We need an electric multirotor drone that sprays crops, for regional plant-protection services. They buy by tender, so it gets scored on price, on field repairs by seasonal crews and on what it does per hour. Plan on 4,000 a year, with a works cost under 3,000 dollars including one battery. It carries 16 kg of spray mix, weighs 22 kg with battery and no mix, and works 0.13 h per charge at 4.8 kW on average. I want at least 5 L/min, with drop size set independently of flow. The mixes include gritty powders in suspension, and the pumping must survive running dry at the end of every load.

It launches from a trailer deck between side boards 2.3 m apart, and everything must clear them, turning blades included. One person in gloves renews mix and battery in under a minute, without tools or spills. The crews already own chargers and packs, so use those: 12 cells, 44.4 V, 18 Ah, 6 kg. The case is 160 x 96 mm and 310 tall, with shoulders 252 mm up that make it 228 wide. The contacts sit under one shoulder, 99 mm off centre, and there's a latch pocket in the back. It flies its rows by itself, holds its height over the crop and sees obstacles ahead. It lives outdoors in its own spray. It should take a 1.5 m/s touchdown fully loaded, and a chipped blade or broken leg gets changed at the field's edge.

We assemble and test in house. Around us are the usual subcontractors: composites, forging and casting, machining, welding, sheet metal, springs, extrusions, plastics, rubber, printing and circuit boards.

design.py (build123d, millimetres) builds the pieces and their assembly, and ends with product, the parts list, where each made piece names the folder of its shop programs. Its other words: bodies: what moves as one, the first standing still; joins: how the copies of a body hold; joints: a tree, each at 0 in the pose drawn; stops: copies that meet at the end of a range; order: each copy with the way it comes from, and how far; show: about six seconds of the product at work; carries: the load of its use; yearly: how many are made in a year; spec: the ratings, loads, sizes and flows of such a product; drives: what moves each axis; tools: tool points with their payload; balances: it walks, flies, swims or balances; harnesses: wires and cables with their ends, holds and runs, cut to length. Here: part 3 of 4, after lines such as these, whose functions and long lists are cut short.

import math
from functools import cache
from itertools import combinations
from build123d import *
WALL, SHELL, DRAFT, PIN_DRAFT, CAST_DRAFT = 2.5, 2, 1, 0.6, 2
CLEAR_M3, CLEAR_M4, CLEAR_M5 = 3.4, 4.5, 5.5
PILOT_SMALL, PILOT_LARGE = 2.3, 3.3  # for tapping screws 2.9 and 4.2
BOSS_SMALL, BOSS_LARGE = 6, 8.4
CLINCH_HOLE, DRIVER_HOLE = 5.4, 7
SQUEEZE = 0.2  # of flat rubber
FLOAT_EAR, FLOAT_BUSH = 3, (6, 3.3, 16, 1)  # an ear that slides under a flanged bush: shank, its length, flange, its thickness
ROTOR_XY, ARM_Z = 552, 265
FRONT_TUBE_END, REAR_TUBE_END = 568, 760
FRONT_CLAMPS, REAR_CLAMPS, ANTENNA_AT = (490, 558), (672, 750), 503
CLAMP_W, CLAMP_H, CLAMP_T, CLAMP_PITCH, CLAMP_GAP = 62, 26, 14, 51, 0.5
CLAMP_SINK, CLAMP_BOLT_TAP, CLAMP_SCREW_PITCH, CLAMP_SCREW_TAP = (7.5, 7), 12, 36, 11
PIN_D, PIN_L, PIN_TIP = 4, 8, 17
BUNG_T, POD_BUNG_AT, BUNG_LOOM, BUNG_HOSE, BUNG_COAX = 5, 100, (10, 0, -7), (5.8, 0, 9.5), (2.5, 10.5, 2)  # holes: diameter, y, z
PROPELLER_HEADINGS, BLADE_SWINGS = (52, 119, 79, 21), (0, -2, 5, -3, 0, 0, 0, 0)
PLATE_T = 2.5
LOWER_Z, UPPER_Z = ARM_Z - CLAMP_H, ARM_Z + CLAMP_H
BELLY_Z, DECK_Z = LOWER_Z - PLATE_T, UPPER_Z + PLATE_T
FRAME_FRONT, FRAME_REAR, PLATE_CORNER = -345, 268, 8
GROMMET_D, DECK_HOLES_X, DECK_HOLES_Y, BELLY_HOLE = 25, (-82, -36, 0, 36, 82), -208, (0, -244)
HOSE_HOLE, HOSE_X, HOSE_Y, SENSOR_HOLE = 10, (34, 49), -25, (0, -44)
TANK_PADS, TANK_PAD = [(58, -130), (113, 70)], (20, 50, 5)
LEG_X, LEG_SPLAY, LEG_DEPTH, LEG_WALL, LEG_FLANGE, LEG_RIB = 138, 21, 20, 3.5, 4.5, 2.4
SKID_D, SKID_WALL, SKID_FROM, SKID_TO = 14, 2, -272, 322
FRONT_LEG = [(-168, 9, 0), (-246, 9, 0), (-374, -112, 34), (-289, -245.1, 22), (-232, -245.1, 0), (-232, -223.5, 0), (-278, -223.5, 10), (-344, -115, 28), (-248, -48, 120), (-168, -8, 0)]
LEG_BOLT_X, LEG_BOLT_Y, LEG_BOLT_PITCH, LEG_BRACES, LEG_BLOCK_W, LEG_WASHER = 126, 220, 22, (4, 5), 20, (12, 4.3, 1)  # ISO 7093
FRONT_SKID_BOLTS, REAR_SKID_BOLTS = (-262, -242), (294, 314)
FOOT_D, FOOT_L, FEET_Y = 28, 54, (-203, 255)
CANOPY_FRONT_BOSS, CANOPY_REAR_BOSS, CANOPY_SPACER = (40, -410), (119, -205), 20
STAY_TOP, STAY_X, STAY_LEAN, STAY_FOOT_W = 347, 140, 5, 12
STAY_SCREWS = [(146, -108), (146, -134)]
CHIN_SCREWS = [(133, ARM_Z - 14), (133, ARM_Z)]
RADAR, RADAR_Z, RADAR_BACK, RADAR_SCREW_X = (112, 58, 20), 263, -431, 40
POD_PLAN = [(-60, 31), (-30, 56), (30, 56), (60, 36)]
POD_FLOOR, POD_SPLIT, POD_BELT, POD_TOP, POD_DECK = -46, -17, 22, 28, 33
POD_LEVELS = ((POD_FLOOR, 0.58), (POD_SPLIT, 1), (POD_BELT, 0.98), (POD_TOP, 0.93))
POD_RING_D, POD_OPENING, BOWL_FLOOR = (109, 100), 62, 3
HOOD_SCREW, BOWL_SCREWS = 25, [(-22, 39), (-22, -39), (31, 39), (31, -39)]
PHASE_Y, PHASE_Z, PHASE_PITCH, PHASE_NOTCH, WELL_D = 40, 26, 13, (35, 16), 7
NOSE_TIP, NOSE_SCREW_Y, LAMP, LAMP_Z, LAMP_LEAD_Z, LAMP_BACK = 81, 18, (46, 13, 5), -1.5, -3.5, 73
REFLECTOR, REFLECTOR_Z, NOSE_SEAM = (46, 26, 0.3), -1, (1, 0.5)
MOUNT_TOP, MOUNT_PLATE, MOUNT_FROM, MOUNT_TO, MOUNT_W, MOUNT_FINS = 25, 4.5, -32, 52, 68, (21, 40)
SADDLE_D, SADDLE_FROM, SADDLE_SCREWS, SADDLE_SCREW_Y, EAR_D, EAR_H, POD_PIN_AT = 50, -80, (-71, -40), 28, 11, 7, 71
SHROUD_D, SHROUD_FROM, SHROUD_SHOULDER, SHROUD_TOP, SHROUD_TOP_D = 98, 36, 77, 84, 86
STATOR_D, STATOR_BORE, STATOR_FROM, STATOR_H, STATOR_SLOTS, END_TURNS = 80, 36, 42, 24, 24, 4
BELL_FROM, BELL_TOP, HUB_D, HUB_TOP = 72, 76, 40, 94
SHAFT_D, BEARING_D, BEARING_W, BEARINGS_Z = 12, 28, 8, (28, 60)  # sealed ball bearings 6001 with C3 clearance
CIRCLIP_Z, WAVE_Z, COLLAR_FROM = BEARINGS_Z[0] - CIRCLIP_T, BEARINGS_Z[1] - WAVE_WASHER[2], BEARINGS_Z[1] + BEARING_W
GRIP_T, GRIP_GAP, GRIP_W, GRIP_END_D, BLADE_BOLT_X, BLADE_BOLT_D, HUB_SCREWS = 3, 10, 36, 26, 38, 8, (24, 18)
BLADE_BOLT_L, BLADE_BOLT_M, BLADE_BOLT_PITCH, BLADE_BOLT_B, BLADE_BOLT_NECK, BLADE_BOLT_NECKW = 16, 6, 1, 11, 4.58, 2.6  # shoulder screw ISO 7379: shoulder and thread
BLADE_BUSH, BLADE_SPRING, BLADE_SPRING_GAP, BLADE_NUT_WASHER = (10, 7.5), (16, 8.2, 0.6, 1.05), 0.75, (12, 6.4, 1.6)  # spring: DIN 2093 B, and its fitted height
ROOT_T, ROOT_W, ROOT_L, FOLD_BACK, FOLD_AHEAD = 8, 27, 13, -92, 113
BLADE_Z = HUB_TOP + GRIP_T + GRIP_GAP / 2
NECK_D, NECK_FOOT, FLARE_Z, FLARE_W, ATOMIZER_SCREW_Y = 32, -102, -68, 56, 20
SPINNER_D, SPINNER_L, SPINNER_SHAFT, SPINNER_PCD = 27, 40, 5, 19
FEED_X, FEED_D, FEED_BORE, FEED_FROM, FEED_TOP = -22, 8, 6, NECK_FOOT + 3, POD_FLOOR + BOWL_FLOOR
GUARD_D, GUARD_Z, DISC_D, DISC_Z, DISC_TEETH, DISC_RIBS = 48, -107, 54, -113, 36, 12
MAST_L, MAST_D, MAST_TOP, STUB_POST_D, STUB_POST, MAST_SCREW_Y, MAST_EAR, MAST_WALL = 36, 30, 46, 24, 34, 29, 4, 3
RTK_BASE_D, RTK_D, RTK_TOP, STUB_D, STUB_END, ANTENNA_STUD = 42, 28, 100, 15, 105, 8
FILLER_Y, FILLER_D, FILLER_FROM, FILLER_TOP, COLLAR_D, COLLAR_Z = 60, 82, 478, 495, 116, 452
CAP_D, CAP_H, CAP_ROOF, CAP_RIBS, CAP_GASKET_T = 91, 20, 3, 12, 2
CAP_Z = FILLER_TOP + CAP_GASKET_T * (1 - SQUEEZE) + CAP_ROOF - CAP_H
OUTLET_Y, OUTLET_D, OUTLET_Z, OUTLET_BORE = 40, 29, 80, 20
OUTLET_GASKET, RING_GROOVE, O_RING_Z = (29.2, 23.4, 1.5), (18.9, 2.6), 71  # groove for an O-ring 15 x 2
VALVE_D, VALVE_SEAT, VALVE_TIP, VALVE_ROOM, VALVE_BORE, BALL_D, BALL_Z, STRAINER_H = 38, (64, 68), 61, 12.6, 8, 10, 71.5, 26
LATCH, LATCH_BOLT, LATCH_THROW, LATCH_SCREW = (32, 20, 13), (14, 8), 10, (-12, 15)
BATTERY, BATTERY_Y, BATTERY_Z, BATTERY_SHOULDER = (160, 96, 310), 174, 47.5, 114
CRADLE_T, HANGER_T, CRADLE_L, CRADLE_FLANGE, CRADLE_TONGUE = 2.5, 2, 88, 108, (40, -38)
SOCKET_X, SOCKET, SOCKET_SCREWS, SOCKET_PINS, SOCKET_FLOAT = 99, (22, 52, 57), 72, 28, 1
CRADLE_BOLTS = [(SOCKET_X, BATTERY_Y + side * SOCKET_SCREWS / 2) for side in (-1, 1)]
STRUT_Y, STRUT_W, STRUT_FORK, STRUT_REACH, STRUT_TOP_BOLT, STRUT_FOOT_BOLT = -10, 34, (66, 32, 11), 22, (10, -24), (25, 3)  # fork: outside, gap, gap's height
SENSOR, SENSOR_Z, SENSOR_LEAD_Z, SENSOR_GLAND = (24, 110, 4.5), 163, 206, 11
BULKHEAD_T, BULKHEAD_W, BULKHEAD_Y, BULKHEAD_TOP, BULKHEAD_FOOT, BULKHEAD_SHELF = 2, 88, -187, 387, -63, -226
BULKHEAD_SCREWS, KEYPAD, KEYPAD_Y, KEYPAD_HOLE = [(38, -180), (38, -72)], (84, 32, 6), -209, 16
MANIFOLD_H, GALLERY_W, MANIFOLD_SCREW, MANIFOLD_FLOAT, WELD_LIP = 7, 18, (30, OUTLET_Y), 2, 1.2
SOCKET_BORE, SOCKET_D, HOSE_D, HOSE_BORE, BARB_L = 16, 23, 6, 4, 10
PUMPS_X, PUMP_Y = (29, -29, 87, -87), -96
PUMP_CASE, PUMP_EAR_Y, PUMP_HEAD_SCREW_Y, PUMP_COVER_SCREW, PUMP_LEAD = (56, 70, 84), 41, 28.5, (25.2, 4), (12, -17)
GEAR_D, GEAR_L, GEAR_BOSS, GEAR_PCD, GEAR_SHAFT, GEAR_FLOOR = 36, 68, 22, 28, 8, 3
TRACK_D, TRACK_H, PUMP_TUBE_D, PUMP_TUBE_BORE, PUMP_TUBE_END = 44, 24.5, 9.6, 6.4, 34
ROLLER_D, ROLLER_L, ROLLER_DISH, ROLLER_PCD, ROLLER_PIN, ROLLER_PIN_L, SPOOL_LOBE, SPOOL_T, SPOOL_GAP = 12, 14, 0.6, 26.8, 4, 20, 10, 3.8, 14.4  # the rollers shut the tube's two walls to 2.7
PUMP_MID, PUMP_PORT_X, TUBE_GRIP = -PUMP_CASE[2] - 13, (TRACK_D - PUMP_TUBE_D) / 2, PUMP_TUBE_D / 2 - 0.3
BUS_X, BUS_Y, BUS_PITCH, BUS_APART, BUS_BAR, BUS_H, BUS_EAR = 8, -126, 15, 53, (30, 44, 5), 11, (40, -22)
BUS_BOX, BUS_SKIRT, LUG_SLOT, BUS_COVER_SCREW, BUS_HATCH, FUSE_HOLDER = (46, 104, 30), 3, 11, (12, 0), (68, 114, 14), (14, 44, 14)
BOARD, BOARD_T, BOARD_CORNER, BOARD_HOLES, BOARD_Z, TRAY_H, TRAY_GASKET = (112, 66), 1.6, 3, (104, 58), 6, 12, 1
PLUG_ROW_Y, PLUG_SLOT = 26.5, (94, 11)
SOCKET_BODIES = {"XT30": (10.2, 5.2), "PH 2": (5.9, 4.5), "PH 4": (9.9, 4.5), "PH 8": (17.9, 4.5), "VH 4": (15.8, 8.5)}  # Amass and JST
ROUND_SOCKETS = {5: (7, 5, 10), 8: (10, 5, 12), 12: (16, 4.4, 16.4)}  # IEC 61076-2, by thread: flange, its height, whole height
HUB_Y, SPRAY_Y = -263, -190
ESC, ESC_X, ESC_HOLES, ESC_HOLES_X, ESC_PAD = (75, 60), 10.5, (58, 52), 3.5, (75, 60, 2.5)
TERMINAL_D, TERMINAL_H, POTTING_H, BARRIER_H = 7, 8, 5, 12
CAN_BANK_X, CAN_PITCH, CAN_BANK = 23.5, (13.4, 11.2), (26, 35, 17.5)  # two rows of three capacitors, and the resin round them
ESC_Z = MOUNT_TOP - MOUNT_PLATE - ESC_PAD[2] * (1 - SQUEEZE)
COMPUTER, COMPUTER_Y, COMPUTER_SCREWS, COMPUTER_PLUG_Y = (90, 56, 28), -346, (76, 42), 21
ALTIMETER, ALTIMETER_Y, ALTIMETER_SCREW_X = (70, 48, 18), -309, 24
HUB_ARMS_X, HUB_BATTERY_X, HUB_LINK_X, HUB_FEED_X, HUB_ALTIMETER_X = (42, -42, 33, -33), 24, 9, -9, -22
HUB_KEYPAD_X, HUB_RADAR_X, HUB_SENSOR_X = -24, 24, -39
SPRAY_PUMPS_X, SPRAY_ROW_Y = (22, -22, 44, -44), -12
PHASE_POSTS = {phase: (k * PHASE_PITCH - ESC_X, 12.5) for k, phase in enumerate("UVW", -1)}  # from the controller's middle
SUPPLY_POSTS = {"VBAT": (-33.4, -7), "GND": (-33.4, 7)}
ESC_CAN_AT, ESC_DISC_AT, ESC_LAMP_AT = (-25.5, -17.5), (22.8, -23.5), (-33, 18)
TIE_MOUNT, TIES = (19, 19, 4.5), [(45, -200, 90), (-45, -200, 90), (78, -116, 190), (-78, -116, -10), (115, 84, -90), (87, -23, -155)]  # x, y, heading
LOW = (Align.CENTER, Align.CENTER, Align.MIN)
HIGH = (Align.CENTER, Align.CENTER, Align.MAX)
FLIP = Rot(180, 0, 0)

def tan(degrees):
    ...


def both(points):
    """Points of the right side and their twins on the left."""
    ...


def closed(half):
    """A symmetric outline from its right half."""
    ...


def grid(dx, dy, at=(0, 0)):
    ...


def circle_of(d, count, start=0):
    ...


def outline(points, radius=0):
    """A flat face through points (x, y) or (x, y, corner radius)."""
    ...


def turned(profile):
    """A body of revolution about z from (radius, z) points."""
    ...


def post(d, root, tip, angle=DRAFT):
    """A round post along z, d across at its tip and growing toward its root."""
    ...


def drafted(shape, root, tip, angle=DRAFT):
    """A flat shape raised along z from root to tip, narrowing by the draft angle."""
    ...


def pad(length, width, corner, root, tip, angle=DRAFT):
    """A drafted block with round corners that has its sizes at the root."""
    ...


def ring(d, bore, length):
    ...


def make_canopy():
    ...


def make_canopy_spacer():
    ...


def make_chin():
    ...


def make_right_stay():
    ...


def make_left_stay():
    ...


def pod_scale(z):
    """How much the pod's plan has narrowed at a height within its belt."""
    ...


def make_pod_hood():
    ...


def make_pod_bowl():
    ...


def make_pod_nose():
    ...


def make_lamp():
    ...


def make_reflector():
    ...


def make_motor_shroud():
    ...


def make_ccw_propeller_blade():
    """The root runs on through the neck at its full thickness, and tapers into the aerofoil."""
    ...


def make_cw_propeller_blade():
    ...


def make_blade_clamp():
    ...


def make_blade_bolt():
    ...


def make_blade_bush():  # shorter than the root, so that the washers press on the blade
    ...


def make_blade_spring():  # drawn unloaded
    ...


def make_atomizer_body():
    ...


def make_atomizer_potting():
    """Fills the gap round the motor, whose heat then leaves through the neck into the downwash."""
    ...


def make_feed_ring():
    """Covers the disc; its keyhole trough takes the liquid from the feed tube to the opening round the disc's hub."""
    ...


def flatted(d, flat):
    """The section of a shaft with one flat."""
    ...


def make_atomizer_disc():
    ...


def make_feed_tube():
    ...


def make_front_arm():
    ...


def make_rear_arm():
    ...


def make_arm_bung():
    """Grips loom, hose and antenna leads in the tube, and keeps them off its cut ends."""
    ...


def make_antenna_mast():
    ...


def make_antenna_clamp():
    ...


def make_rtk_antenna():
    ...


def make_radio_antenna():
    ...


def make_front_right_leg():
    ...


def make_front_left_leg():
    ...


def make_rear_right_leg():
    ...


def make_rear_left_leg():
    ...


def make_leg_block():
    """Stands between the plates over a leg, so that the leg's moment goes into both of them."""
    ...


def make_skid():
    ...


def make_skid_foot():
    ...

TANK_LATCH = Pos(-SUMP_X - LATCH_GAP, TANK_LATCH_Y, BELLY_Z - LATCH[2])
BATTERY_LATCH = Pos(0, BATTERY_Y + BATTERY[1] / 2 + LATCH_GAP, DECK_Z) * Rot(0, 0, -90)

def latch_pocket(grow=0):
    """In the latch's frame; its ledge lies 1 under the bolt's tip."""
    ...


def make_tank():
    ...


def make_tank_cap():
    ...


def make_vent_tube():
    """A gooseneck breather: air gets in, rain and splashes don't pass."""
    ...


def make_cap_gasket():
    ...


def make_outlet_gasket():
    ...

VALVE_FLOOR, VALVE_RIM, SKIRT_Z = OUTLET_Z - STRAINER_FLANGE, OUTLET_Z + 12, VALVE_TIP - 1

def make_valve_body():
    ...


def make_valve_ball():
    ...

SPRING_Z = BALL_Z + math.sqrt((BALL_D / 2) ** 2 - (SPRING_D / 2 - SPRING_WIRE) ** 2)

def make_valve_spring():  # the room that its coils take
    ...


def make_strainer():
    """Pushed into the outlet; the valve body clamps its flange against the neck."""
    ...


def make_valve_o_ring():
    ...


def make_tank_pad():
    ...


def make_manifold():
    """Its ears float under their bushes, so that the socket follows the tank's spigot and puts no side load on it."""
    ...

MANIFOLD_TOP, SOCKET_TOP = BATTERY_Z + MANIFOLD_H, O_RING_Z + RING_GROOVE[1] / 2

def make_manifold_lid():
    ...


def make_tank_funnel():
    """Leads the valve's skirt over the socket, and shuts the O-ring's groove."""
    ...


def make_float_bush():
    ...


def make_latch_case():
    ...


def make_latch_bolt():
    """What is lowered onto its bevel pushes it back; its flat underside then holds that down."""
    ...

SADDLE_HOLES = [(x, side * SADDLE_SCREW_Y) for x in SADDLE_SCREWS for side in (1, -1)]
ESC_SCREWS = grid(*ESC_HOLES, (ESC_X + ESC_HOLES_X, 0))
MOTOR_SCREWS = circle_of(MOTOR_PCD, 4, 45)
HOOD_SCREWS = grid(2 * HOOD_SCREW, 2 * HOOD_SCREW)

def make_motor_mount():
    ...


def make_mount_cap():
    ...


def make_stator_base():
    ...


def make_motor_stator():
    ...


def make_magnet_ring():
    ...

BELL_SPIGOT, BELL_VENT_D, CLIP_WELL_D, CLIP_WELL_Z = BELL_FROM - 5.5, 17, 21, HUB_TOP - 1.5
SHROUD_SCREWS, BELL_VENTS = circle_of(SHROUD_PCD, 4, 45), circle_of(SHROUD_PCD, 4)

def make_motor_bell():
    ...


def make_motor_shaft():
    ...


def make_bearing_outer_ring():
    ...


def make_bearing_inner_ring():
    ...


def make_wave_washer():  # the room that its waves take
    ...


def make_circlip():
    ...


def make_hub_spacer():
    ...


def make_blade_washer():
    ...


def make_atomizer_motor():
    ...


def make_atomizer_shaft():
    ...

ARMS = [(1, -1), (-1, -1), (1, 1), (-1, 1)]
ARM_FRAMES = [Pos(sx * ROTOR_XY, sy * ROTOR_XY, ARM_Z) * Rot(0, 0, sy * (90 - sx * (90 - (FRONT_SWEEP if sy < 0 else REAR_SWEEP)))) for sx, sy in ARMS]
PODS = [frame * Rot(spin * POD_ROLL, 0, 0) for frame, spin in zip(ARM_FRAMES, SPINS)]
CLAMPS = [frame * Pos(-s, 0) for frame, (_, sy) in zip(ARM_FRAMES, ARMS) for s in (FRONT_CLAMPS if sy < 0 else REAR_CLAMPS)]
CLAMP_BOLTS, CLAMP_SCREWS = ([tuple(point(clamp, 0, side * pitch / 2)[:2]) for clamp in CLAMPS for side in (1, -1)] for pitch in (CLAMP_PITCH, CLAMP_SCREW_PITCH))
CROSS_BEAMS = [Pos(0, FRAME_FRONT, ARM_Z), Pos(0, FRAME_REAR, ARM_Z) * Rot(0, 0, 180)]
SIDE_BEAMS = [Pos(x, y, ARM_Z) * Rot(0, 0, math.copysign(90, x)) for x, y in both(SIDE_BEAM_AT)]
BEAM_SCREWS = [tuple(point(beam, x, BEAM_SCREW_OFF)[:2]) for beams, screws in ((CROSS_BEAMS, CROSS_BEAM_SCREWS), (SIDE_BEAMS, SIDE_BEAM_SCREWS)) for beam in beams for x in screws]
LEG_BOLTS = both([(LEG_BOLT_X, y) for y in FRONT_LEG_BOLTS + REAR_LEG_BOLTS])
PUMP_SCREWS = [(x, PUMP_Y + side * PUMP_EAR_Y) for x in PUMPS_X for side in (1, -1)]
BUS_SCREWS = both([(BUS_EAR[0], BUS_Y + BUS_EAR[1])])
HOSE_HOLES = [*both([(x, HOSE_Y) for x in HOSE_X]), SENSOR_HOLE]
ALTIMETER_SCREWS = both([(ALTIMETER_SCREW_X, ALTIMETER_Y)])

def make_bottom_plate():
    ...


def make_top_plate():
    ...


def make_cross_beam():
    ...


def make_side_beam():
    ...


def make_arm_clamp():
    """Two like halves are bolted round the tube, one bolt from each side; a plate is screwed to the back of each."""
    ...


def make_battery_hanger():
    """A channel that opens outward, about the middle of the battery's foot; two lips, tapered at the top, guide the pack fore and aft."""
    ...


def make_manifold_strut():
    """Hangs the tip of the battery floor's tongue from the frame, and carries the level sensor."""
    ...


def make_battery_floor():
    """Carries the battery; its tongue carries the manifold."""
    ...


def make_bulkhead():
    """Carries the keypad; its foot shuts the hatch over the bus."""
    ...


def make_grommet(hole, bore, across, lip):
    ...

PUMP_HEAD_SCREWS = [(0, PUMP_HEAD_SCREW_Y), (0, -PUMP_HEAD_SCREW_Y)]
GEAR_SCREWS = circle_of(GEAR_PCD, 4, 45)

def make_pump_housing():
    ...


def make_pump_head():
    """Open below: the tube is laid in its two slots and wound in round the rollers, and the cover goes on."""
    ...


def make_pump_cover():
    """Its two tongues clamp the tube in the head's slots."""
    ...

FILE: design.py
def make_roller_carrier():
    """One of the two like halves of the roller carrier; z = 0 is the middle of the rollers. Blind holes shut the pins in, and the tube passes between the lobes."""
    bore = flatted(GEAR_SHAFT - 0.08, 1)
    with BuildSketch() as star:
        Circle(GEAR_SHAFT)
        with PolarLocations(ROLLER_PCD / 4, 3):
            SlotCenterToCenter(ROLLER_PCD / 2, SPOOL_LOBE)
    with BuildPart() as spool:
        add(drafted(star.sketch, SPOOL_GAP / 2 + SPOOL_T, SPOOL_GAP / 2))
        add(post(12.5, SPOOL_GAP / 2, 0))
        extrude(bore, SPOOL_GAP, mode=Mode.SUBTRACT)
        add(drafted(bore, SPOOL_GAP / 2 + 1, 0, -PIN_DRAFT), mode=Mode.SUBTRACT)
        with Locations(*circle_of(ROLLER_PCD, 3)):
            Cylinder(ROLLER_PIN / 2 - 0.03, ROLLER_PIN_L / 2, align=LOW, mode=Mode.SUBTRACT)
    return spool.part


def make_pump_roller():  # runs greased on its pin
    rim, bore, crown = ROLLER_D / 2, ROLLER_PIN / 2 + 0.1, ROLLER_L / 2 * tan(PIN_DRAFT)
    face = [(bore + crown, 0), (bore + 0.7, 0), (bore + 0.9, ROLLER_DISH), (rim - 1, ROLLER_DISH), (rim - 0.8, 0), (rim - crown, 0)]  # grooved, to sink the gate
    return turned([*face, (rim, ROLLER_L / 2), *((r, ROLLER_L - z) for r, z in reversed(face)), (bore, ROLLER_L / 2)])


def make_pump_tube():  # round all along, though the rollers flatten it
    with BuildPart() as tube:
        with BuildLine() as path:
            Line((PUMP_PORT_X, PUMP_TUBE_END), (PUMP_PORT_X, 0))
            CenterArc((0, 0), PUMP_PORT_X, 0, -180)
            Line((-PUMP_PORT_X, 0), (-PUMP_PORT_X, PUMP_TUBE_END))
        with BuildSketch(Plane(path.line @ 0, z_dir=path.line % 0)):
            Circle(PUMP_TUBE_D / 2)
            Circle(PUMP_TUBE_BORE / 2, mode=Mode.SUBTRACT)
        sweep(path=path.line)
    return tube.part


def make_hose_barb():
    r, small = PUMP_TUBE_BORE / 2, HOSE_BORE / 2
    return turned([(small - 0.4, -7), (r - 0.2, -7), (r + 0.3, -3), (r, -3), (r, 0), (r + 2.5, 0), (r + 2.5, 2), (small + 0.3, 2), (small + 0.3, 8), (small + 0.7, 8), (small + 0.1, BARB_L + 2), (small - 0.4, BARB_L + 2)])


def make_pump_motor():
    with BuildPart() as motor:
        add(turned([(GEAR_SHAFT / 2 + 0.05, 14), (GEAR_SHAFT / 2 + 0.05, -2.5), (GEAR_BOSS / 2, -2.5), (GEAR_BOSS / 2, 0), (GEAR_D / 2, 0), (GEAR_D / 2, 30), (GEAR_D / 2 - 0.4, 30.4), (GEAR_D / 2, 31), (GEAR_D / 2, GEAR_L, 1), (0, GEAR_L), (0, 14)]))
        with Locations(*GEAR_SCREWS):
            Cylinder(1.5, 7, align=LOW, mode=Mode.SUBTRACT)
    return motor.part


def make_pump_shaft():
    with BuildPart() as shaft:
        extrude(flatted(GEAR_SHAFT, 1), -26)
        with Locations((0, 0, -4.5)):
            Cylinder(GEAR_SHAFT / 2, 18.3, align=LOW)
    return shaft.part


# ---- Electrics

BUS_POLES = [(0, BUS_APART / 2), (0, -BUS_APART / 2)]  # plus behind, minus in front
BUS_TAPS = both([(BUS_X, k * BUS_PITCH) for k in (1, 0, -1)])
BUS_FIXINGS = [(0, BUS_PITCH / 2), (0, -BUS_PITCH / 2)]


def make_bus_bar():
    with BuildPart() as bar:
        with BuildSketch():
            RectangleRounded(*BUS_BAR[:2], 3)
            with Locations(*BUS_TAPS):
                Circle(2.5, mode=Mode.SUBTRACT)
            with Locations(*BUS_FIXINGS):
                Circle(CLEAR_M3 / 2, mode=Mode.SUBTRACT)
        extrude(amount=BUS_BAR[2])
    return bar.part

def make_bus_carrier():
    """A room with a closed floor for each pole. Each lug leaves sideways by a slot of its own, which keeps it from turning and drains the room."""
    wide, long, high = BUS_BOX
    with BuildPart() as carrier:
        with Locations((0, BUS_EAR[1])):
            add(pad(2 * BUS_EAR[0] + 12, 12, 5, 0, SHELL))
        add(pad(wide, long, 3, 0, high, PIN_DRAFT))
        with GridLocations(0, long / 2 - 1, 1, 2):
            add(pad(wide - 3.6, long / 2 - 2.6, 1.5, high, SHELL, PIN_DRAFT), mode=Mode.SUBTRACT)
        with Locations(*BUS_POLES):
            with GridLocations(0, BUS_PITCH, 1, 3):
                add(pad(wide + 6, LUG_SLOT, 1, high, SHELL + 1, PIN_DRAFT), mode=Mode.SUBTRACT)
            with GridLocations(BUS_BAR[0] - 3, 0, 2, 1):
                add(pad(1.6, BUS_BAR[1] - 4, 0.5, SHELL, BUS_H))
            with Locations(*BUS_FIXINGS):
                add(post(BOSS_SMALL, SHELL, BUS_H))
                add(post(PILOT_SMALL - 0.1, BUS_H, SHELL, PIN_DRAFT), mode=Mode.SUBTRACT)  # blind: these screws are live
        with Locations(*both([BUS_COVER_SCREW])):
            add(post(BOSS_SMALL, SHELL, high, PIN_DRAFT))
            add([post(PILOT_SMALL - 0.1, high, high - 11, PIN_DRAFT), post(2.6, 0, high - 14, PIN_DRAFT)], mode=Mode.SUBTRACT)
        with Locations(*both([BUS_EAR])):
            add(post(BOSS_SMALL, 0, BUS_H - 2))
            add(post(PILOT_SMALL - 0.1, BUS_H, 0, PIN_DRAFT), mode=Mode.SUBTRACT)
    return carrier.part


def make_bus_cover():
    wide, long, _ = BUS_BOX
    with BuildPart() as cover:
        add(pad(wide + 4, long + 4, 4, -BUS_SKIRT, SHELL))
        add(pad(wide + 0.2, long + 0.2, 2.5, -BUS_SKIRT, 0), mode=Mode.SUBTRACT)
        with Locations(*both([BUS_COVER_SCREW])):
            Cylinder(CLEAR_M3 / 2, SHELL, align=LOW, mode=Mode.SUBTRACT)
    return cover.part


def make_feed_fuse():
    with BuildPart() as holder:
        add(slab(2 * BUS_COVER_SCREW[0] + 8, 10, SHELL, 3, both([BUS_COVER_SCREW]), CLEAR_M3))
        add(slab(*FUSE_HOLDER, 3))
    return holder.part


def slab(length, width, high, corner, holes=(), d=3.2):
    with BuildPart() as flat:
        with BuildSketch():
            RectangleRounded(length, width, corner)
            for at in holes:
                with Locations(at):
                    Circle(d / 2, mode=Mode.SUBTRACT)
        extrude(amount=high)
    return flat.part


def make_hub_board():
    return slab(*BOARD, BOARD_T, BOARD_CORNER, grid(*BOARD_HOLES))


def make_spray_board():
    return slab(*BOARD, BOARD_T, BOARD_CORNER, grid(*BOARD_HOLES))


ESC_FIXINGS, ESC_POSTS = grid(*ESC_HOLES, (ESC_HOLES_X, 0)), [*SUPPLY_POSTS.values(), *PHASE_POSTS.values()]


def make_motor_controller_board():
    return slab(*ESC, BOARD_T, BOARD_CORNER, ESC_FIXINGS)


def make_controller_potting():
    """Cast on the board's parts side, which faces down. Only terminals and sealed sockets stand out, with barriers between the lugs."""
    phase_x, phase_y = PHASE_POSTS["V"]
    with BuildPart() as resin:
        add(pad(*ESC, BOARD_CORNER, 0, -POTTING_H))
        with Locations((CAN_BANK_X, 0)):
            add(pad(*CAN_BANK[:2], 5, 0, -CAN_BANK[2]))
        with Locations((phase_x, phase_y + 3)), GridLocations(PHASE_PITCH, 0, 2, 1):
            add(pad(SHELL, 16, 0.6, 0, -BARRIER_H))
        with Locations((SUPPLY_POSTS["GND"][0] + 1, 0)):
            add(pad(9, SHELL, 0.6, 0, -BARRIER_H))
        with BuildSketch():
            for d, places in ((TERMINAL_D, ESC_POSTS), (ROUND_SOCKETS[5][0], [ESC_CAN_AT, ESC_LAMP_AT]), (ROUND_SOCKETS[8][0], [ESC_DISC_AT])):
                with Locations(*places):
                    Circle(d / 2)
            add(fixing_notches(DRIVER_HOLE))
        extrude(amount=-POTTING_H, mode=Mode.SUBTRACT)
    return resin.part


def fixing_notches(width):
    """From the controller's four screws out to its long edges."""
    with BuildSketch() as notches:
        with Locations(*grid(ESC_HOLES[0], ESC_HOLES[1] + width, (ESC_HOLES_X, 0))):
            SlotCenterToCenter(width, width, rotation=90)
    return notches.sketch


def make_controller_terminal():
    return turned([(0, 0), (TERMINAL_D / 2, 0), (TERMINAL_D / 2, TERMINAL_H), (2, TERMINAL_H), (2, 1), (0, 1)])


def make_round_socket(d):
    flange, seat, high = ROUND_SOCKETS[d]
    return turned([(0, 0), (flange / 2, 0), (flange / 2, seat), (d / 2, seat), (d / 2, high), (0.38 * d, high), (0.38 * d, seat), (0, seat)])


def make_thermal_pad():  # covers and seals the whole back of the board
    with BuildPart() as sheet:
        add(slab(*ESC_PAD, BOARD_CORNER))
        extrude(fixing_notches(BOSS_SMALL), ESC_PAD[2], mode=Mode.SUBTRACT)
    return sheet.part


TRAY = (BOARD[0] + 8, BOARD[1] + 8)


def make_board_tray():
    with BuildPart() as tray:
        add(pad(*TRAY, 6, TRAY_H, 0))
        add(pad(TRAY[0] - 2 * WALL, TRAY[1] - 2 * WALL, 3.5, TRAY_H, SHELL), mode=Mode.SUBTRACT)
        with Locations(*grid(*BOARD_HOLES)):
            add(post(7, SHELL, BOARD_Z))
            add(post(CLEAR_M3 - 0.1, BOARD_Z, 0, PIN_DRAFT), mode=Mode.SUBTRACT)
    return tray.part


def tray_gasket(sockets):
    """A whole sheet of foam under the lid, squeezed by a third at the rim; it hugs each socket."""
    with BuildPart() as gasket:
        add(slab(*TRAY, TRAY_GASKET * 1.5, 6, grid(*BOARD_HOLES), BOSS_SMALL))
        extrude(sockets, TRAY_GASKET * 1.5, mode=Mode.SUBTRACT)
    return gasket.part


def make_hub_gasket():
    with BuildSketch() as sockets:
        for kind, row, places in (("XT30", 1, [HUB_FEED_X]), ("PH 2", 1, [*HUB_ARMS_X, HUB_BATTERY_X]), ("VH 4", 1, [HUB_LINK_X]), ("PH 4", 1, [HUB_ALTIMETER_X]),
                                  ("PH 8", -1, [0]), ("PH 4", -1, [HUB_KEYPAD_X, HUB_RADAR_X, HUB_SENSOR_X])):
            with Locations(*((x, row * PLUG_ROW_Y) for x in places)):
                RectangleRounded(*(size - 0.4 for size in SOCKET_BODIES[kind]), 0.5)
    return tray_gasket(sockets.sketch)


SPRAY_SOCKETS = [(-x, SPRAY_ROW_Y) for x in (*SPRAY_PUMPS_X, 0)]  # in the box, which hangs upside down: the pumps, then the link


def spray_ports(d):
    with BuildSketch() as ports:
        with Locations(*SPRAY_SOCKETS):
            Circle(d / 2)
    return ports.sketch


def make_spray_gasket():  # the sockets' flanges press it against the lid
    return tray_gasket(spray_ports(11.6))


def tray_lid(openings):
    under = TRAY_H + TRAY_GASKET
    with BuildPart() as lid:
        add(pad(*TRAY, 6, under, under + SHELL))
        extrude(Pos(0, 0, under) * openings, SHELL, mode=Mode.SUBTRACT)
        with Locations(*grid(*BOARD_HOLES)):
            add(post(BOSS_SMALL, under, BOARD_Z + BOARD_T))
            add(post(PILOT_SMALL - 0.1, BOARD_Z, under + 1, PIN_DRAFT), mode=Mode.SUBTRACT)
    return lid.part


def make_board_lid():
    with BuildSketch() as slots:
        with GridLocations(0, 2 * PLUG_ROW_Y, 1, 2):
            RectangleRounded(*PLUG_SLOT, 1.5)
    return tray_lid(slots.sketch)


def make_spray_lid():
    return tray_lid(spray_ports(12.4))


def make_level_sensor():
    with BuildPart() as sensor:
        add(slab(*SENSOR, 5))
        chamfer(sensor.edges().group_by(Axis.Z)[-1], 3)
        with Locations((0, SENSOR_Z - SENSOR_LEAD_Z)):  # its lead's gland
            Cylinder(SENSOR_GLAND / 2, 4, align=HIGH)
    return sensor.part


def make_tie_mount():
    with BuildPart() as mount:
        add(slab(*TIE_MOUNT[:2], 1.5, 2))
        add(slab(8, 8, TIE_MOUNT[2], 1))
        with Locations((0, 0, 1.5)):
            Box(4, 8, 1.6, align=LOW, mode=Mode.SUBTRACT)
    return mount.part


def sealed_unit(size, taps, edge):
    with BuildPart() as unit:
        add(slab(*size, 6))
        chamfer(unit.edges().group_by(Axis.Z)[-1], edge)
        with Locations(*taps):
            Cylinder(1.5, 7, align=LOW, mode=Mode.SUBTRACT)
    return unit.part


SMA_SOCKETS = [(COMPUTER[0] / 2 + 5, y, COMPUTER[2] / 2 + 2) for y in (18, 2)]


def make_flight_computer():
    with BuildPart() as computer:
        add(sealed_unit(COMPUTER, grid(*COMPUTER_SCREWS), 2))
        with Locations((0, 0, COMPUTER[2])), GridLocations(7, 0, 10, 1):
            Box(4, COMPUTER[1] - 24, 6, mode=Mode.SUBTRACT)
        with Locations((0, COMPUTER_PLUG_Y, COMPUTER[2])):  # socket JST PH 8
            Box(18.2, 4.9, 4.7, align=HIGH, mode=Mode.SUBTRACT)
        for x, y, z in SMA_SOCKETS:
            with Locations((0, y, z)):
                Cylinder(3.2, 2 * x, rotation=(0, 90, 0))
    return computer.part


def make_obstacle_radar():
    with BuildPart() as radar:
        add(sealed_unit(RADAR, both([(RADAR_SCREW_X, 0)]), 2.5))
        with BuildSketch(Plane.XY.offset(RADAR[2])):  # seam round the radome
            RectangleRounded(RADAR[0] - 13, RADAR[1] - 11, 3)
            RectangleRounded(RADAR[0] - 15, RADAR[1] - 13, 2, mode=Mode.SUBTRACT)
        extrude(amount=-0.6, mode=Mode.SUBTRACT)
    return radar.part


def make_height_radar():
    return sealed_unit(ALTIMETER, both([(ALTIMETER_SCREW_X, 0)]), 4)


def make_keypad():
    with BuildPart() as keypad:
        add(slab(*KEYPAD, 4))
        with Locations((0, 0, KEYPAD[2])), GridLocations(15, 0, 5, 1):
            Cylinder(4.5, 1, align=LOW)
    return keypad.part


def make_battery_socket():
    """Stands on the bottom plate and floats under two bushes, so that the bay locates the pack and the contacts carry no side load."""
    with BuildPart() as socket:
        add(slab(SOCKET[0], SOCKET_SCREWS + 18, FLOAT_EAR, 6, [(0, side * SOCKET_SCREWS / 2) for side in (1, -1)], FLOAT_BUSH[0] + 2 * SOCKET_FLOAT))
        add(slab(*SOCKET, 3))
        with Locations((0, 0, SOCKET[2])):
            with GridLocations(0, SOCKET_PINS, 1, 2):
                add(turned([(0, 0), (4, 0), (4, 20, 2), (0, 20)]))
            add(slab(5, 10, 14, 1))  # blade with the data contacts
    return socket.part


def make_battery():
    half, top, ledge = BATTERY[0] / 2, BATTERY[2], DECK_Z + 6 - BATTERY_Z
    with BuildPart() as battery:
        add(slab(*BATTERY, 8))
        chamfer(battery.edges().group_by(Axis.Z)[0], 4)
        extrude(Plane.XZ * outline(closed([(BATTERY_SHOULDER, ledge, 2), (BATTERY_SHOULDER, ledge + 20, 6), (half, top, 6)])), BATTERY[1] / 2 - 8, both=True)
        with Locations((0, 0, top)):  # grip
            Box(104, 66, 32, align=HIGH, mode=Mode.SUBTRACT)
            Box(104, 20, 10, align=HIGH)
        with Locations((0, BATTERY[1] / 2, 110)), GridLocations(22, 0, 6, 1):  # flutes
            Box(10, 4, 170, mode=Mode.SUBTRACT)
        with Locations((SOCKET_X, 0, ledge)):
            with GridLocations(0, SOCKET_PINS, 1, 2):
                add(turned([(0, 0), (5.5, 0), (4, 1.5), (4, 18), (0, 18)]), mode=Mode.SUBTRACT)
            Box(5.4, 10.4, 12, align=LOW, mode=Mode.SUBTRACT)
        add(Pos(0, -BATTERY_Y, -BATTERY_Z) * BATTERY_LATCH * latch_pocket(), mode=Mode.SUBTRACT)
        with Locations(*(Plane.YZ.offset(x - 1) for x in (BATTERY_SHOULDER, -BATTERY_SHOULDER))), Locations(*both([(28, ledge + 9)])):  # the case's screws
            add(ring(7.5, 5.5, 2), mode=Mode.SUBTRACT)
        with Locations(*both([(half - 16, 0, top - 0.6)])):  # panels of the switch and the charge lamps
            add(slab(16, 60, 0.6, 3), mode=Mode.SUBTRACT)
    return battery.part


# ---- Standard parts

CAP_HEADS, BUTTON_HEADS, PAN_HEADS = {4: 7, 5: 8.5}, {3: (5.7, 1.65), 4: (7.6, 2.2)}, {2.9: (5.5, 2.4), 4.2: (8, 3.5)}
NUTS = {4: (7, 3.2, 5), 6: (10, 5.2, 7), 8: (13, 4, 4)}


def screw(d, length, head, key, tip=0.12):
    top = head[-1][1]
    with BuildPart() as body:
        add(turned([(0, -length), (d * max(0.5 - tip, 0.1), -length), (d / 2, d * tip - length), *head, (0, top)]))
        with BuildSketch(Plane.XY.offset(top)):
            if key:
                RegularPolygon(key / 2, 6, major_radius=False)
            else:
                Rectangle(d, d / 4)
                Rectangle(d / 4, d)
        extrude(amount=-0.4 * d, mode=Mode.SUBTRACT)
    return body.part


@cache
def make_cap_screw(d, length):
    r = CAP_HEADS[d] / 2
    return screw(d, length, [(d / 2, 0), (r, 0), (r, 0.9 * d), (r - 0.1 * d, d)], 0.8 * d)


@cache
def make_button_screw(d, length):
    across, high = BUTTON_HEADS[d]
    return screw(d, length, [(d / 2, 0), (across / 2, 0), (across / 2, 0.15 * high), (0.4 * across, 0.66 * high), (0.21 * across, high)], 0.62 * d)


def make_countersunk_screw(d, length):
    return screw(d, length, [(d / 2, -0.62 * d), (1.12 * d, 0)], 0.6 * d)


@cache
def make_tapping_screw(d, length):
    across, high = PAN_HEADS[d]
    return screw(d, length, [(d / 2, 0), (across / 2, 0), (across / 2, 0.58 * high), (0.33 * across, high)], 0, 0.8)


@cache
def make_nut(d):
    flats, hexagon, high = NUTS[d]
    with BuildPart() as nut:
        with BuildSketch():
            RegularPolygon(flats / 2, 6, major_radius=False)
        extrude(amount=hexagon)
        Cylinder(0.46 * flats, high, align=LOW)
        Cylinder(d / 2, high, align=LOW, mode=Mode.SUBTRACT)
    return nut.part


def make_clinch_nut():
    return turned([(2, -0.9), (CLINCH_HOLE / 2, -0.9), (CLINCH_HOLE / 2, 0), (3.95, 0), (3.95, 2), (2, 2)])


def make_grooved_pin():
    with BuildPart() as pin:
        add(make_dowel(PIN_D, PIN_L))
        with PolarLocations(PIN_D / 2, 3, 60):
            Box(0.4, 0.4, PIN_L, rotation=(0, 0, 45), align=LOW, mode=Mode.SUBTRACT)
    return pin.part


@cache
def make_dowel(d, length):
    return turned([(0, 0), (0.4 * d, 0), (d / 2, 0.1 * d), (d / 2, length - 0.1 * d), (0.4 * d, length), (0, length)])


# ---- Where the copies stand


def at_each(frames, *places):
    return [frame * place for frame in frames for place in places]


def down(points, z):
    """Screws driven downward, their heads bearing at z."""
    return [Pos(x, y, z) for x, y in points]


def up(points, z):
    """Screws driven upward, and nuts that hang under z."""
    return [Pos(x, y, z) * FLIP for x, y in points]


def copies(piece, places):
    return [place * piece for place in places]


ROTORS = [pod * Rot(0, 0, heading - frame.orientation.Z) for pod, frame, heading in zip(PODS, ARM_FRAMES, PROPELLER_HEADINGS)]
BLADE_ROOTS = [ROTORS[n // 2] * Rot(0, 0, 180 * (n % 2)) * Pos(BLADE_BOLT_X, 0, BLADE_Z) * Rot(0, 0, swing) for n, swing in enumerate(BLADE_SWINGS)]
ANTENNAS = [frame * Pos(-ANTENNA_AT, 0) for frame in ARM_FRAMES[2:]]
MAST_SCREWS = [(0, MAST_SCREW_Y), (0, -MAST_SCREW_Y)]
PUMPS = [Pos(x, PUMP_Y, BELLY_Z) for x in PUMPS_X]
SPOOLS = at_each(PUMPS, Pos(0, 0, PUMP_MID) * Rot(0, 0, -90))
GEAR_FACE = GEAR_FLOOR - PUMP_CASE[2]
BOXES = [Pos(0, HUB_Y, DECK_Z), Pos(0, SPRAY_Y, BELLY_Z) * Rot(0, 180, 0)]
LEGS = [Pos(side * LEG_X, 0, BELLY_Z) * Rot(0, 0, side * 90) * Rot(90 - LEG_SPLAY, 0, 0) for side in (1, -1)]
SKID_AXIS = Pos(0, (FRONT_LEG[4][1] + FRONT_LEG[5][1]) / 2, -LEG_WALL - SKID_D / 2)
SKIDS = [LEGS[0] * SKID_AXIS, LEGS[1] * SKID_AXIS * Rot(0, 0, 180)]
SKID_BOLTS = [(y, 0) for y in FRONT_SKID_BOLTS + REAR_SKID_BOLTS]
POD_LEAN = math.degrees(math.atan(POD_PLAN[1][1] * (1 - POD_LEVELS[2][1]) / (POD_BELT - POD_SPLIT)))
REFLECTORS = [Rot(0, 0, turn) * Pos(0, -POD_PLAN[1][1] * pod_scale(REFLECTOR_Z), REFLECTOR_Z) * Rot(90 - POD_LEAN, 0, 0) for turn in (0, 180)]
NOSE_SCREWS = [Pos(POD_PLAN[3][0] * pod_scale(LAMP_Z + 2) - SHELL, y, z) * Rot(0, -90, 0) for y, z in both([(NOSE_SCREW_Y, LAMP_Z)])]
FORWARD, REARWARD = Rot(90, 0, 0), Rot(-90, 0, 0)
OUTLET = Pos(0, OUTLET_Y)
CAP = Pos(0, FILLER_Y, CAP_Z)
GRIP_TOP = HUB_TOP + 2 * GRIP_T + GRIP_GAP
BUS_TOP = LOWER_Z + BUS_H + BUS_BAR[2]
BUS, BUS_LID = Pos(0, BUS_Y), LOWER_Z + BUS_BOX[2]
BUS_BARS = [BUS * Pos(pole) for pole in BUS_POLES]
BUS_WAYS = ["battery", "hub", 2, 3, 0, 1]  # what each tap of a bus bar feeds; the numbers are arms
CONTROLLERS = at_each(PODS, Pos(ESC_X, 0, ESC_Z - BOARD_T))
TUBE_ENDS = [FRONT_TUBE_END if sy < 0 else REAR_TUBE_END for _, sy in ARMS]
BUNGS = [frame * place for frame, mouth in zip(ARM_FRAMES, TUBE_ENDS) for place in (Pos(-POD_BUNG_AT, 0) * FLIP, Pos(BUNG_T / 2 - mouth, 0))]
BLADE_PIVOTS = at_each(ROTORS, *down(both([(BLADE_BOLT_X, 0)]), 0))
FLOAT_H, LEFT_CRADLE_BOLTS = FLOAT_BUSH[1] + FLOAT_BUSH[3], both(CRADLE_BOLTS)[1::2]
LUG_T = 0.8
TIE_MOUNTS = [Pos(x, y, LOWER_Z) * Rot(0, 0, heading) for x, y, heading in TIES]

if __name__ == "__main__":
    assembly = Compound(children=[
        Pos(0, 0, BELLY_Z) * make_bottom_plate(),  # Bottom plate-1
        Pos(0, 0, UPPER_Z) * make_top_plate(),  # Top plate-1
        *copies(make_cross_beam(), CROSS_BEAMS),  # Cross beam
        *copies(make_side_beam(), SIDE_BEAMS),  # Side beam
        *copies(make_button_screw(4, 8), up(BEAM_SCREWS, BELLY_Z) + down(BEAM_SCREWS, DECK_Z)),  # Beam screw
        *copies(make_arm_clamp(), at_each(CLAMPS, FLIP) + CLAMPS),  # Arm clamp
        *copies(make_cap_screw(4, 30), at_each(at_each(CLAMPS, Location(), FLIP), Pos(0, CLAMP_PITCH / 2, CLAMP_H - CLAMP_SINK[1]))),  # Clamp bolt
        *copies(make_cap_screw(4, 12), up(CLAMP_SCREWS, BELLY_Z) + down(CLAMP_SCREWS, DECK_Z)),  # Clamp screw
        *copies(make_grooved_pin(), at_each(CLAMPS[1::2] + at_each(PODS, Pos(-POD_PIN_AT, 0)), Pos(0, 0, -PIN_TIP) * FLIP)),  # Arm pin
        *copies(make_front_arm(), [PODS[0], PODS[1] * FLIP]),  # Front arm
        *copies(make_rear_arm(), [PODS[2] * FLIP, PODS[3]]),  # Rear arm
        *copies(make_arm_bung(), at_each(BUNGS, Plane.YZ.offset(-BUNG_T / 2).location)),  # Arm bung
        *copies(make_grommet(HOSE_HOLE, 7, 14, 1.5), down(HOSE_HOLES, BELLY_Z)),  # Hose grommet
        *copies(make_grommet(GROMMET_D, 19, 31, 2), down([(x, DECK_HOLES_Y) for x in DECK_HOLES_X], UPPER_Z) + down([BELLY_HOLE], BELLY_Z)),  # Grommet
        LEGS[0] * make_front_right_leg(),  # Front right leg-1
        LEGS[1] * make_front_left_leg(),  # Front left leg-1
        LEGS[0] * make_rear_right_leg(),  # Rear right leg-1
        LEGS[1] * make_rear_left_leg(),  # Rear left leg-1
        *copies(make_leg_block(), down(grid(2 * LEG_BOLT_X, 2 * LEG_BOLT_Y), ARM_Z)),  # Leg block
        *copies(make_cap_screw(4, 70), down(LEG_BOLTS, DECK_Z)),  # Leg bolt
        *copies(ring(*LEG_WASHER), up(LEG_BOLTS, BELLY_Z - LEG_FLANGE)),  # Leg washer
        *copies(make_nut(4), at_each(up(LEG_BOLTS, BELLY_Z - LEG_FLANGE - LEG_WASHER[2]), Rot(0, 0, 30))),  # Leg nut
        *copies(make_skid(), SKIDS),  # Skid
        *copies(make_skid_foot(), at_each(SKIDS, *(Pos(y, 0) * Rot(0, 90, 0) for y in FEET_Y))),  # Skid foot
        *copies(make_button_screw(4, 25), at_each(SKIDS, *down(SKID_BOLTS, SKID_D / 2 + LEG_WALL))),  # Skid bolt
        *copies(make_nut(4), at_each(SKIDS, *up(SKID_BOLTS, -SKID_D / 2))),  # Skid nut
        Location() * make_canopy(),  # Canopy-1
        Location() * make_chin(),  # Chin-1
        Location() * make_right_stay(),  # Right stay-1
        Location() * make_left_stay(),  # Left stay-1
        *copies(make_tapping_screw(4.2, 13), up(both([CANOPY_REAR_BOSS]), STAY_TOP - WALL)),  # Canopy screw
        *copies(make_canopy_spacer(), down(both([CANOPY_FRONT_BOSS]), DECK_Z)),  # Canopy spacer
        *copies(make_tapping_screw(4.2, 32), up(both([CANOPY_FRONT_BOSS]), UPPER_Z)),  # Spacer screw
        *copies(make_button_screw(4, 8), down(both(STAY_SCREWS), DECK_Z + WALL)),  # Stay screw
        *copies(make_clinch_nut(), up(both(STAY_SCREWS + BULKHEAD_SCREWS), UPPER_Z)),  # Clinch nut
        *copies(make_button_screw(3, 6), [Pos(x, FRAME_FRONT - WALL, z) * FORWARD for x, z in both(CHIN_SCREWS)]),  # Chin screw
        Pos(0, RADAR_BACK, RADAR_Z) * FORWARD * make_obstacle_radar(),  # Obstacle radar-1
        Pos(0, ALTIMETER_Y, BELLY_Z) * FLIP * make_height_radar(),  # Height radar-1
        *copies(make_button_screw(3, 8), [Pos(x, RADAR_BACK + WALL, RADAR_Z) * REARWARD for x in (RADAR_SCREW_X, -RADAR_SCREW_X)] + down(ALTIMETER_SCREWS, LOWER_Z)),  # Radar screw
        *copies(make_motor_mount(), PODS),  # Motor mount
        *copies(make_mount_cap(), at_each(PODS, FLIP)),  # Mount cap
        *copies(make_cap_screw(4, 16), at_each(PODS, *up(SADDLE_HOLES, -CLAMP_GAP - EAR_H))),  # Mount screw
        *copies(make_pod_hood(), PODS),  # Pod hood
        *copies(make_button_screw(3, 12), at_each(PODS, *down(HOOD_SCREWS, POD_DECK))),  # Hood screw
        *copies(make_pod_bowl(), PODS),  # Pod bowl
        *copies(make_button_screw(3, 8), at_each(PODS, *up(BOWL_SCREWS, CLAMP_GAP - SHELL))),  # Bowl screw
        *copies(make_pod_nose(), PODS),  # Pod nose
        *copies(make_tapping_screw(2.9, 9.5), at_each(PODS, *NOSE_SCREWS)),  # Nose screw
        *copies(make_lamp(), at_each(PODS, Pos(LAMP_BACK, 0, LAMP_Z) * Plane.YZ.location)),  # Lamp
        *copies(make_reflector(), at_each(PODS, *REFLECTORS)),  # Reflector
        *copies(make_stator_base(), PODS),  # Stator base
        *copies(make_countersunk_screw(5, 12), at_each(PODS, *up(MOTOR_SCREWS, MOUNT_TOP - MOUNT_PLATE))),  # Motor screw
        *copies(make_motor_stator(), at_each(PODS, Pos(0, 0, STATOR_FROM))),  # Motor stator
        *copies(make_bearing_outer_ring(), at_each(PODS, *(Pos(0, 0, z) for z in BEARINGS_Z))),  # Bearing outer ring
        *copies(make_bearing_inner_ring(), at_each(PODS, *(Pos(0, 0, z) for z in BEARINGS_Z))),  # Bearing inner ring
        *copies(make_motor_shaft(), ROTORS),  # Motor shaft
        *copies(make_wave_washer(), at_each(PODS, Pos(0, 0, WAVE_Z))),  # Wave washer
        *copies(make_circlip(), at_each(ROTORS, Pos(0, 0, CIRCLIP_Z), Pos(0, 0, CLIP_WELL_Z))),  # Circlip
        *copies(make_motor_bell(), ROTORS),  # Motor bell
        *copies(make_magnet_ring(), at_each(ROTORS, Pos(0, 0, STATOR_FROM))),  # Magnet ring
        *copies(make_motor_shroud(), ROTORS),  # Motor shroud
        *copies(make_button_screw(3, 12), at_each(ROTORS, *down(SHROUD_SCREWS, SHROUD_TOP))),  # Shroud screw
        *copies(make_blade_clamp(), at_each(ROTORS, Pos(0, 0, HUB_TOP), Pos(0, 0, GRIP_TOP - GRIP_T))),  # Blade clamp
        *copies(make_hub_spacer(), at_each(ROTORS, *down(grid(*HUB_SCREWS), HUB_TOP + GRIP_T))),  # Hub spacer
        *copies(make_button_screw(4, 25), at_each(ROTORS, *down(grid(*HUB_SCREWS), GRIP_TOP))),  # Hub screw
        *copies(make_cw_propeller_blade(), BLADE_ROOTS[:2] + BLADE_ROOTS[6:]),  # CW propeller blade
        *copies(make_ccw_propeller_blade(), BLADE_ROOTS[2:6]),  # CCW propeller blade
        *copies(make_blade_washer(), at_each(BLADE_ROOTS, Pos(0, 0, -GRIP_GAP / 2), Pos(0, 0, ROOT_T / 2))),  # Blade washer
        *copies(make_blade_bush(), at_each(BLADE_ROOTS, Pos(0, 0, -BLADE_BUSH[1] / 2))),  # Blade bush
        *copies(make_blade_spring(), at_each(BLADE_PIVOTS, Pos(0, 0, HUB_TOP) * FLIP)),  # Blade spring
        *copies(make_blade_bolt(), at_each(BLADE_PIVOTS, Pos(0, 0, HUB_TOP - BLADE_SPRING_GAP + BLADE_BOLT_L) * FLIP)),  # Blade bolt
        *copies(ring(*BLADE_NUT_WASHER), at_each(BLADE_PIVOTS, Pos(0, 0, GRIP_TOP))),  # Blade nut washer
        *copies(make_nut(BLADE_BOLT_M), at_each(BLADE_PIVOTS, Pos(0, 0, GRIP_TOP + BLADE_NUT_WASHER[2]))),  # Blade nut
        *copies(make_motor_controller_board(), at_each(PODS, Pos(ESC_X, 0, ESC_Z) * FLIP)),  # Motor controller board
        *copies(make_controller_terminal(), at_each(CONTROLLERS, *up(ESC_POSTS, 0))),  # Controller terminal

        *copies(make_round_socket(5), at_each(CONTROLLERS, *up([ESC_CAN_AT, ESC_LAMP_AT], 0))),  # Signal socket
        *copies(make_round_socket(8), at_each(CONTROLLERS, *up([ESC_DISC_AT], 0))),  # Atomizer socket
        *copies(make_controller_potting(), CONTROLLERS),  # Controller potting
        *copies(make_cap_screw(4, 6), at_each(CONTROLLERS, *up(ESC_POSTS, -TERMINAL_H - LUG_T))),  # Lug screw
        *copies(make_thermal_pad(), at_each(PODS, Pos(ESC_X, 0, ESC_Z))),  # Thermal pad
        *copies(make_button_screw(3, 6), at_each(PODS, *up(ESC_SCREWS, ESC_Z - BOARD_T))),  # Controller screw
        *copies(make_atomizer_body(), PODS),  # Atomizer body
        *copies(make_tapping_screw(2.9, 9.5), at_each(PODS, *down([(0, ATOMIZER_SCREW_Y), (0, -ATOMIZER_SCREW_Y)], POD_FLOOR + BOWL_FLOOR))),  # Atomizer screw
        *copies(make_atomizer_motor(), at_each(PODS, Pos(0, 0, NECK_FOOT + SHELL))),  # Atomizer motor
        *copies(make_atomizer_potting(), PODS),  # Atomizer potting
        *copies(make_button_screw(3, 6), at_each(PODS, *up(circle_of(SPINNER_PCD, 2, 90), NECK_FOOT))),  # Atomizer motor screw
        *copies(make_atomizer_shaft(), at_each(PODS, Pos(0, 0, DISC_Z + SHELL))),  # Atomizer shaft
        *copies(make_atomizer_disc(), PODS),  # Atomizer disc
        *copies(make_button_screw(3, 8), at_each(PODS, *up([(0, 0)], DISC_Z))),  # Disc screw
        *copies(make_feed_ring(), PODS),  # Feed ring
        *copies(make_feed_tube(), at_each(PODS, Pos(FEED_X, 0, FEED_FROM))),  # Feed tube
        *copies(make_antenna_mast(), ANTENNAS),  # Antenna mast
        *copies(make_antenna_clamp(), at_each(ANTENNAS, FLIP)),  # Antenna clamp
        *copies(make_cap_screw(4, 16), at_each(ANTENNAS, *down(MAST_SCREWS, CLAMP_GAP + MAST_EAR))),  # Mast bolt
        *copies(make_nut(4), at_each(ANTENNAS, *up(MAST_SCREWS, -CLAMP_GAP - MAST_EAR))),  # Mast nut
        *copies(make_rtk_antenna(), at_each(ANTENNAS, Pos(0, 0, MAST_TOP))),  # RTK antenna
        *copies(make_radio_antenna(), at_each(ANTENNAS, Pos(0, 0, -STUB_POST) * FLIP)),  # Radio antenna
        *copies(make_nut(ANTENNA_STUD), at_each(ANTENNAS, Pos(0, 0, MAST_TOP - MAST_WALL) * FLIP, Pos(0, 0, MAST_WALL - STUB_POST))),  # Antenna nut
        Location() * make_tank(),  # Tank-1
        CAP * make_tank_cap(),  # Tank cap-1
        Pos(0, FILLER_Y, FILLER_TOP - CAP_GASKET_T * SQUEEZE) * make_cap_gasket(),  # Cap gasket-1
        CAP * Pos(0, 0, CAP_H) * make_vent_tube(),  # Vent tube-1
        OUTLET * make_valve_body(),  # Valve body-1
        OUTLET * Pos(0, 0, BALL_Z) * make_valve_ball(),  # Valve ball-1
        OUTLET * Pos(0, 0, SPRING_Z) * make_valve_spring(),  # Valve spring-1
        OUTLET * Pos(0, 0, VALVE_FLOOR) * make_strainer(),  # Strainer-1
        OUTLET * Pos(0, 0, VALVE_FLOOR) * make_outlet_gasket(),  # Outlet gasket-1
        OUTLET * Pos(0, 0, O_RING_Z) * make_valve_o_ring(),  # Valve seal-1
        *copies(make_tank_pad(), down(both(TANK_PADS), DECK_Z)),  # Tank pad
        *copies(make_battery_hanger(), [Pos(0, BATTERY_Y) * Rot(0, 0, turn) for turn in (0, 180)]),  # Battery hanger
        Pos(0, 0, BATTERY_Z - CRADLE_T) * make_battery_floor(),  # Battery floor-1
        Location() * make_manifold_strut(),  # Manifold strut-1
        Pos(0, STRUT_Y, SENSOR_Z) * REARWARD * make_level_sensor(),  # Level sensor-1
        *copies(make_button_screw(4, 12), up(both([*CRADLE_BOLTS, STRUT_FOOT_BOLT]), BATTERY_Z - CRADLE_T) + down(LEFT_CRADLE_BOLTS + both([STRUT_TOP_BOLT]), LOWER_Z)),  # Cradle bolt
        *copies(make_nut(4), down(both([*CRADLE_BOLTS, STRUT_FOOT_BOLT]), BATTERY_Z + HANGER_T) + up(both([*CRADLE_BOLTS, STRUT_TOP_BOLT]), BELLY_Z - HANGER_T)),  # Cradle nut
        Pos(0, 0, BATTERY_Z) * make_manifold(),  # Manifold-1
        Pos(0, 0, MANIFOLD_TOP) * make_manifold_lid(),  # Manifold lid-1
        OUTLET * make_tank_funnel(),  # Tank funnel-1
        *copies(make_float_bush(), down(both([MANIFOLD_SCREW]), BATTERY_Z) + down(CRADLE_BOLTS, LOWER_Z)),  # Float bush
        *copies(make_button_screw(4, 16), up(both([MANIFOLD_SCREW]), BATTERY_Z - CRADLE_T)),  # Manifold bolt
        *copies(make_nut(4), down(both([MANIFOLD_SCREW]), BATTERY_Z + FLOAT_H)),  # Manifold nut
        *copies(make_pump_housing(), PUMPS),  # Pump housing
        *copies(make_tapping_screw(2.9, 9.5), down(PUMP_SCREWS, LOWER_Z)),  # Pump screw
        *copies(make_pump_motor(), at_each(PUMPS, Pos(0, 0, GEAR_FACE))),  # Pump motor
        *copies(make_pump_shaft(), at_each(SPOOLS, Pos(0, 0, GEAR_FACE - PUMP_MID))),  # Pump shaft
        *copies(make_button_screw(3, 8), at_each(PUMPS, *up(GEAR_SCREWS, -PUMP_CASE[2]))),  # Gearbox screw
        *copies(make_roller_carrier(), at_each(SPOOLS, Location(), FLIP)),  # Roller carrier
        *copies(make_pump_roller(), at_each(SPOOLS, *down(circle_of(ROLLER_PCD, 3), -ROLLER_L / 2))),  # Pump roller
        *copies(make_dowel(ROLLER_PIN, ROLLER_PIN_L), at_each(SPOOLS, *down(circle_of(ROLLER_PCD, 3), -ROLLER_PIN_L / 2))),  # Roller pin
        *copies(make_pump_head(), at_each(PUMPS, Pos(0, 0, -PUMP_CASE[2]))),  # Pump head
        *copies(make_tapping_screw(2.9, 9.5), at_each(PUMPS, *up(PUMP_HEAD_SCREWS, -PUMP_CASE[2] - WALL))),  # Head screw
        *copies(make_pump_tube(), at_each(PUMPS, Pos(0, 0, PUMP_MID))),  # Pump tube
        *copies(make_pump_cover(), at_each(PUMPS, Pos(0, 0, -PUMP_CASE[2] - TRACK_H))),  # Pump cover
        *copies(make_tapping_screw(2.9, 9.5), at_each(PUMPS, *up(both([PUMP_COVER_SCREW]), -PUMP_CASE[2] - TRACK_H - SHELL))),  # Cover screw
        *copies(make_hose_barb(), at_each(PUMPS, *(Pos(x, PUMP_TUBE_END, PUMP_MID) * REARWARD for x in (PUMP_PORT_X, -PUMP_PORT_X))) + at_each(PODS, Pos(FEED_X, 0, FEED_TOP))),  # Hose barb
        Pos(0, BUS_Y, LOWER_Z) * make_bus_carrier(),  # Bus carrier-1
        *copies(make_bus_bar(), at_each(BUS_BARS, Pos(0, 0, LOWER_Z + BUS_H))),  # Bus bar
        *copies(make_tapping_screw(2.9, 13), at_each(BUS_BARS, *down(BUS_FIXINGS, BUS_TOP)) + at_each([BUS], *down(both([BUS_COVER_SCREW]), BUS_LID + 2 * SHELL))),  # Bus screw
        *copies(make_tapping_screw(2.9, 9.5), up(BUS_SCREWS, BELLY_Z)),  # Carrier screw
        *copies(make_cap_screw(5, 8), at_each(BUS_BARS, *down(BUS_TAPS, BUS_TOP + LUG_T))),  # Terminal screw
        BUS * Pos(0, 0, BUS_LID) * make_bus_cover(),  # Bus cover-1
        BUS * Pos(0, 0, BUS_LID + SHELL) * make_feed_fuse(),  # Feed fuse-1
        *copies(make_tie_mount(), TIE_MOUNTS),  # Tie mount
        *copies(make_board_tray(), BOXES),  # Board tray
        BOXES[0] * Pos(0, 0, BOARD_Z) * make_hub_board(),  # Hub board-1
        BOXES[1] * Pos(0, 0, BOARD_Z) * make_spray_board(),  # Spray board-1
        *copies(make_round_socket(12), at_each(BOXES[1:], *down(SPRAY_SOCKETS[:4], BOARD_Z + BOARD_T))),  # Pump socket
        BOXES[1] * Pos(*SPRAY_SOCKETS[4], BOARD_Z + BOARD_T) * make_round_socket(12),  # Link socket-1
        BOXES[0] * Pos(0, 0, TRAY_H - TRAY_GASKET / 2) * make_hub_gasket(),  # Hub gasket-1
        BOXES[1] * Pos(0, 0, TRAY_H - TRAY_GASKET / 2) * make_spray_gasket(),  # Spray gasket-1
        BOXES[0] * make_board_lid(),  # Board lid-1
        BOXES[1] * make_spray_lid(),  # Spray lid-1
        *copies(make_tapping_screw(2.9, 16), at_each(BOXES, *up(grid(*BOARD_HOLES), -PLATE_T))),  # Tray screw
        Pos(0, COMPUTER_Y, DECK_Z) * make_flight_computer(),  # Flight computer-1
        *copies(make_button_screw(3, 8), up(grid(*COMPUTER_SCREWS, (0, COMPUTER_Y)), UPPER_Z)),  # Computer screw
        Location() * make_bulkhead(),  # Bulkhead-1
        *copies(make_button_screw(4, 8), down(both(BULKHEAD_SCREWS), DECK_Z + BULKHEAD_T)),  # Bulkhead screw
        Pos(0, KEYPAD_Y, BULKHEAD_TOP) * make_keypad(),  # Keypad-1
        Pos(SOCKET_X, BATTERY_Y, LOWER_Z) * make_battery_socket(),  # Battery socket-1
        *copies(make_button_screw(4, 16), down(CRADLE_BOLTS, LOWER_Z + FLOAT_H)),  # Socket bolt
        *copies(make_latch_case(), [TANK_LATCH * Pos(0, 0, LATCH[2]) * FLIP, BATTERY_LATCH]),  # Latch case
        *copies(make_latch_bolt(), [TANK_LATCH, BATTERY_LATCH]),  # Latch bolt
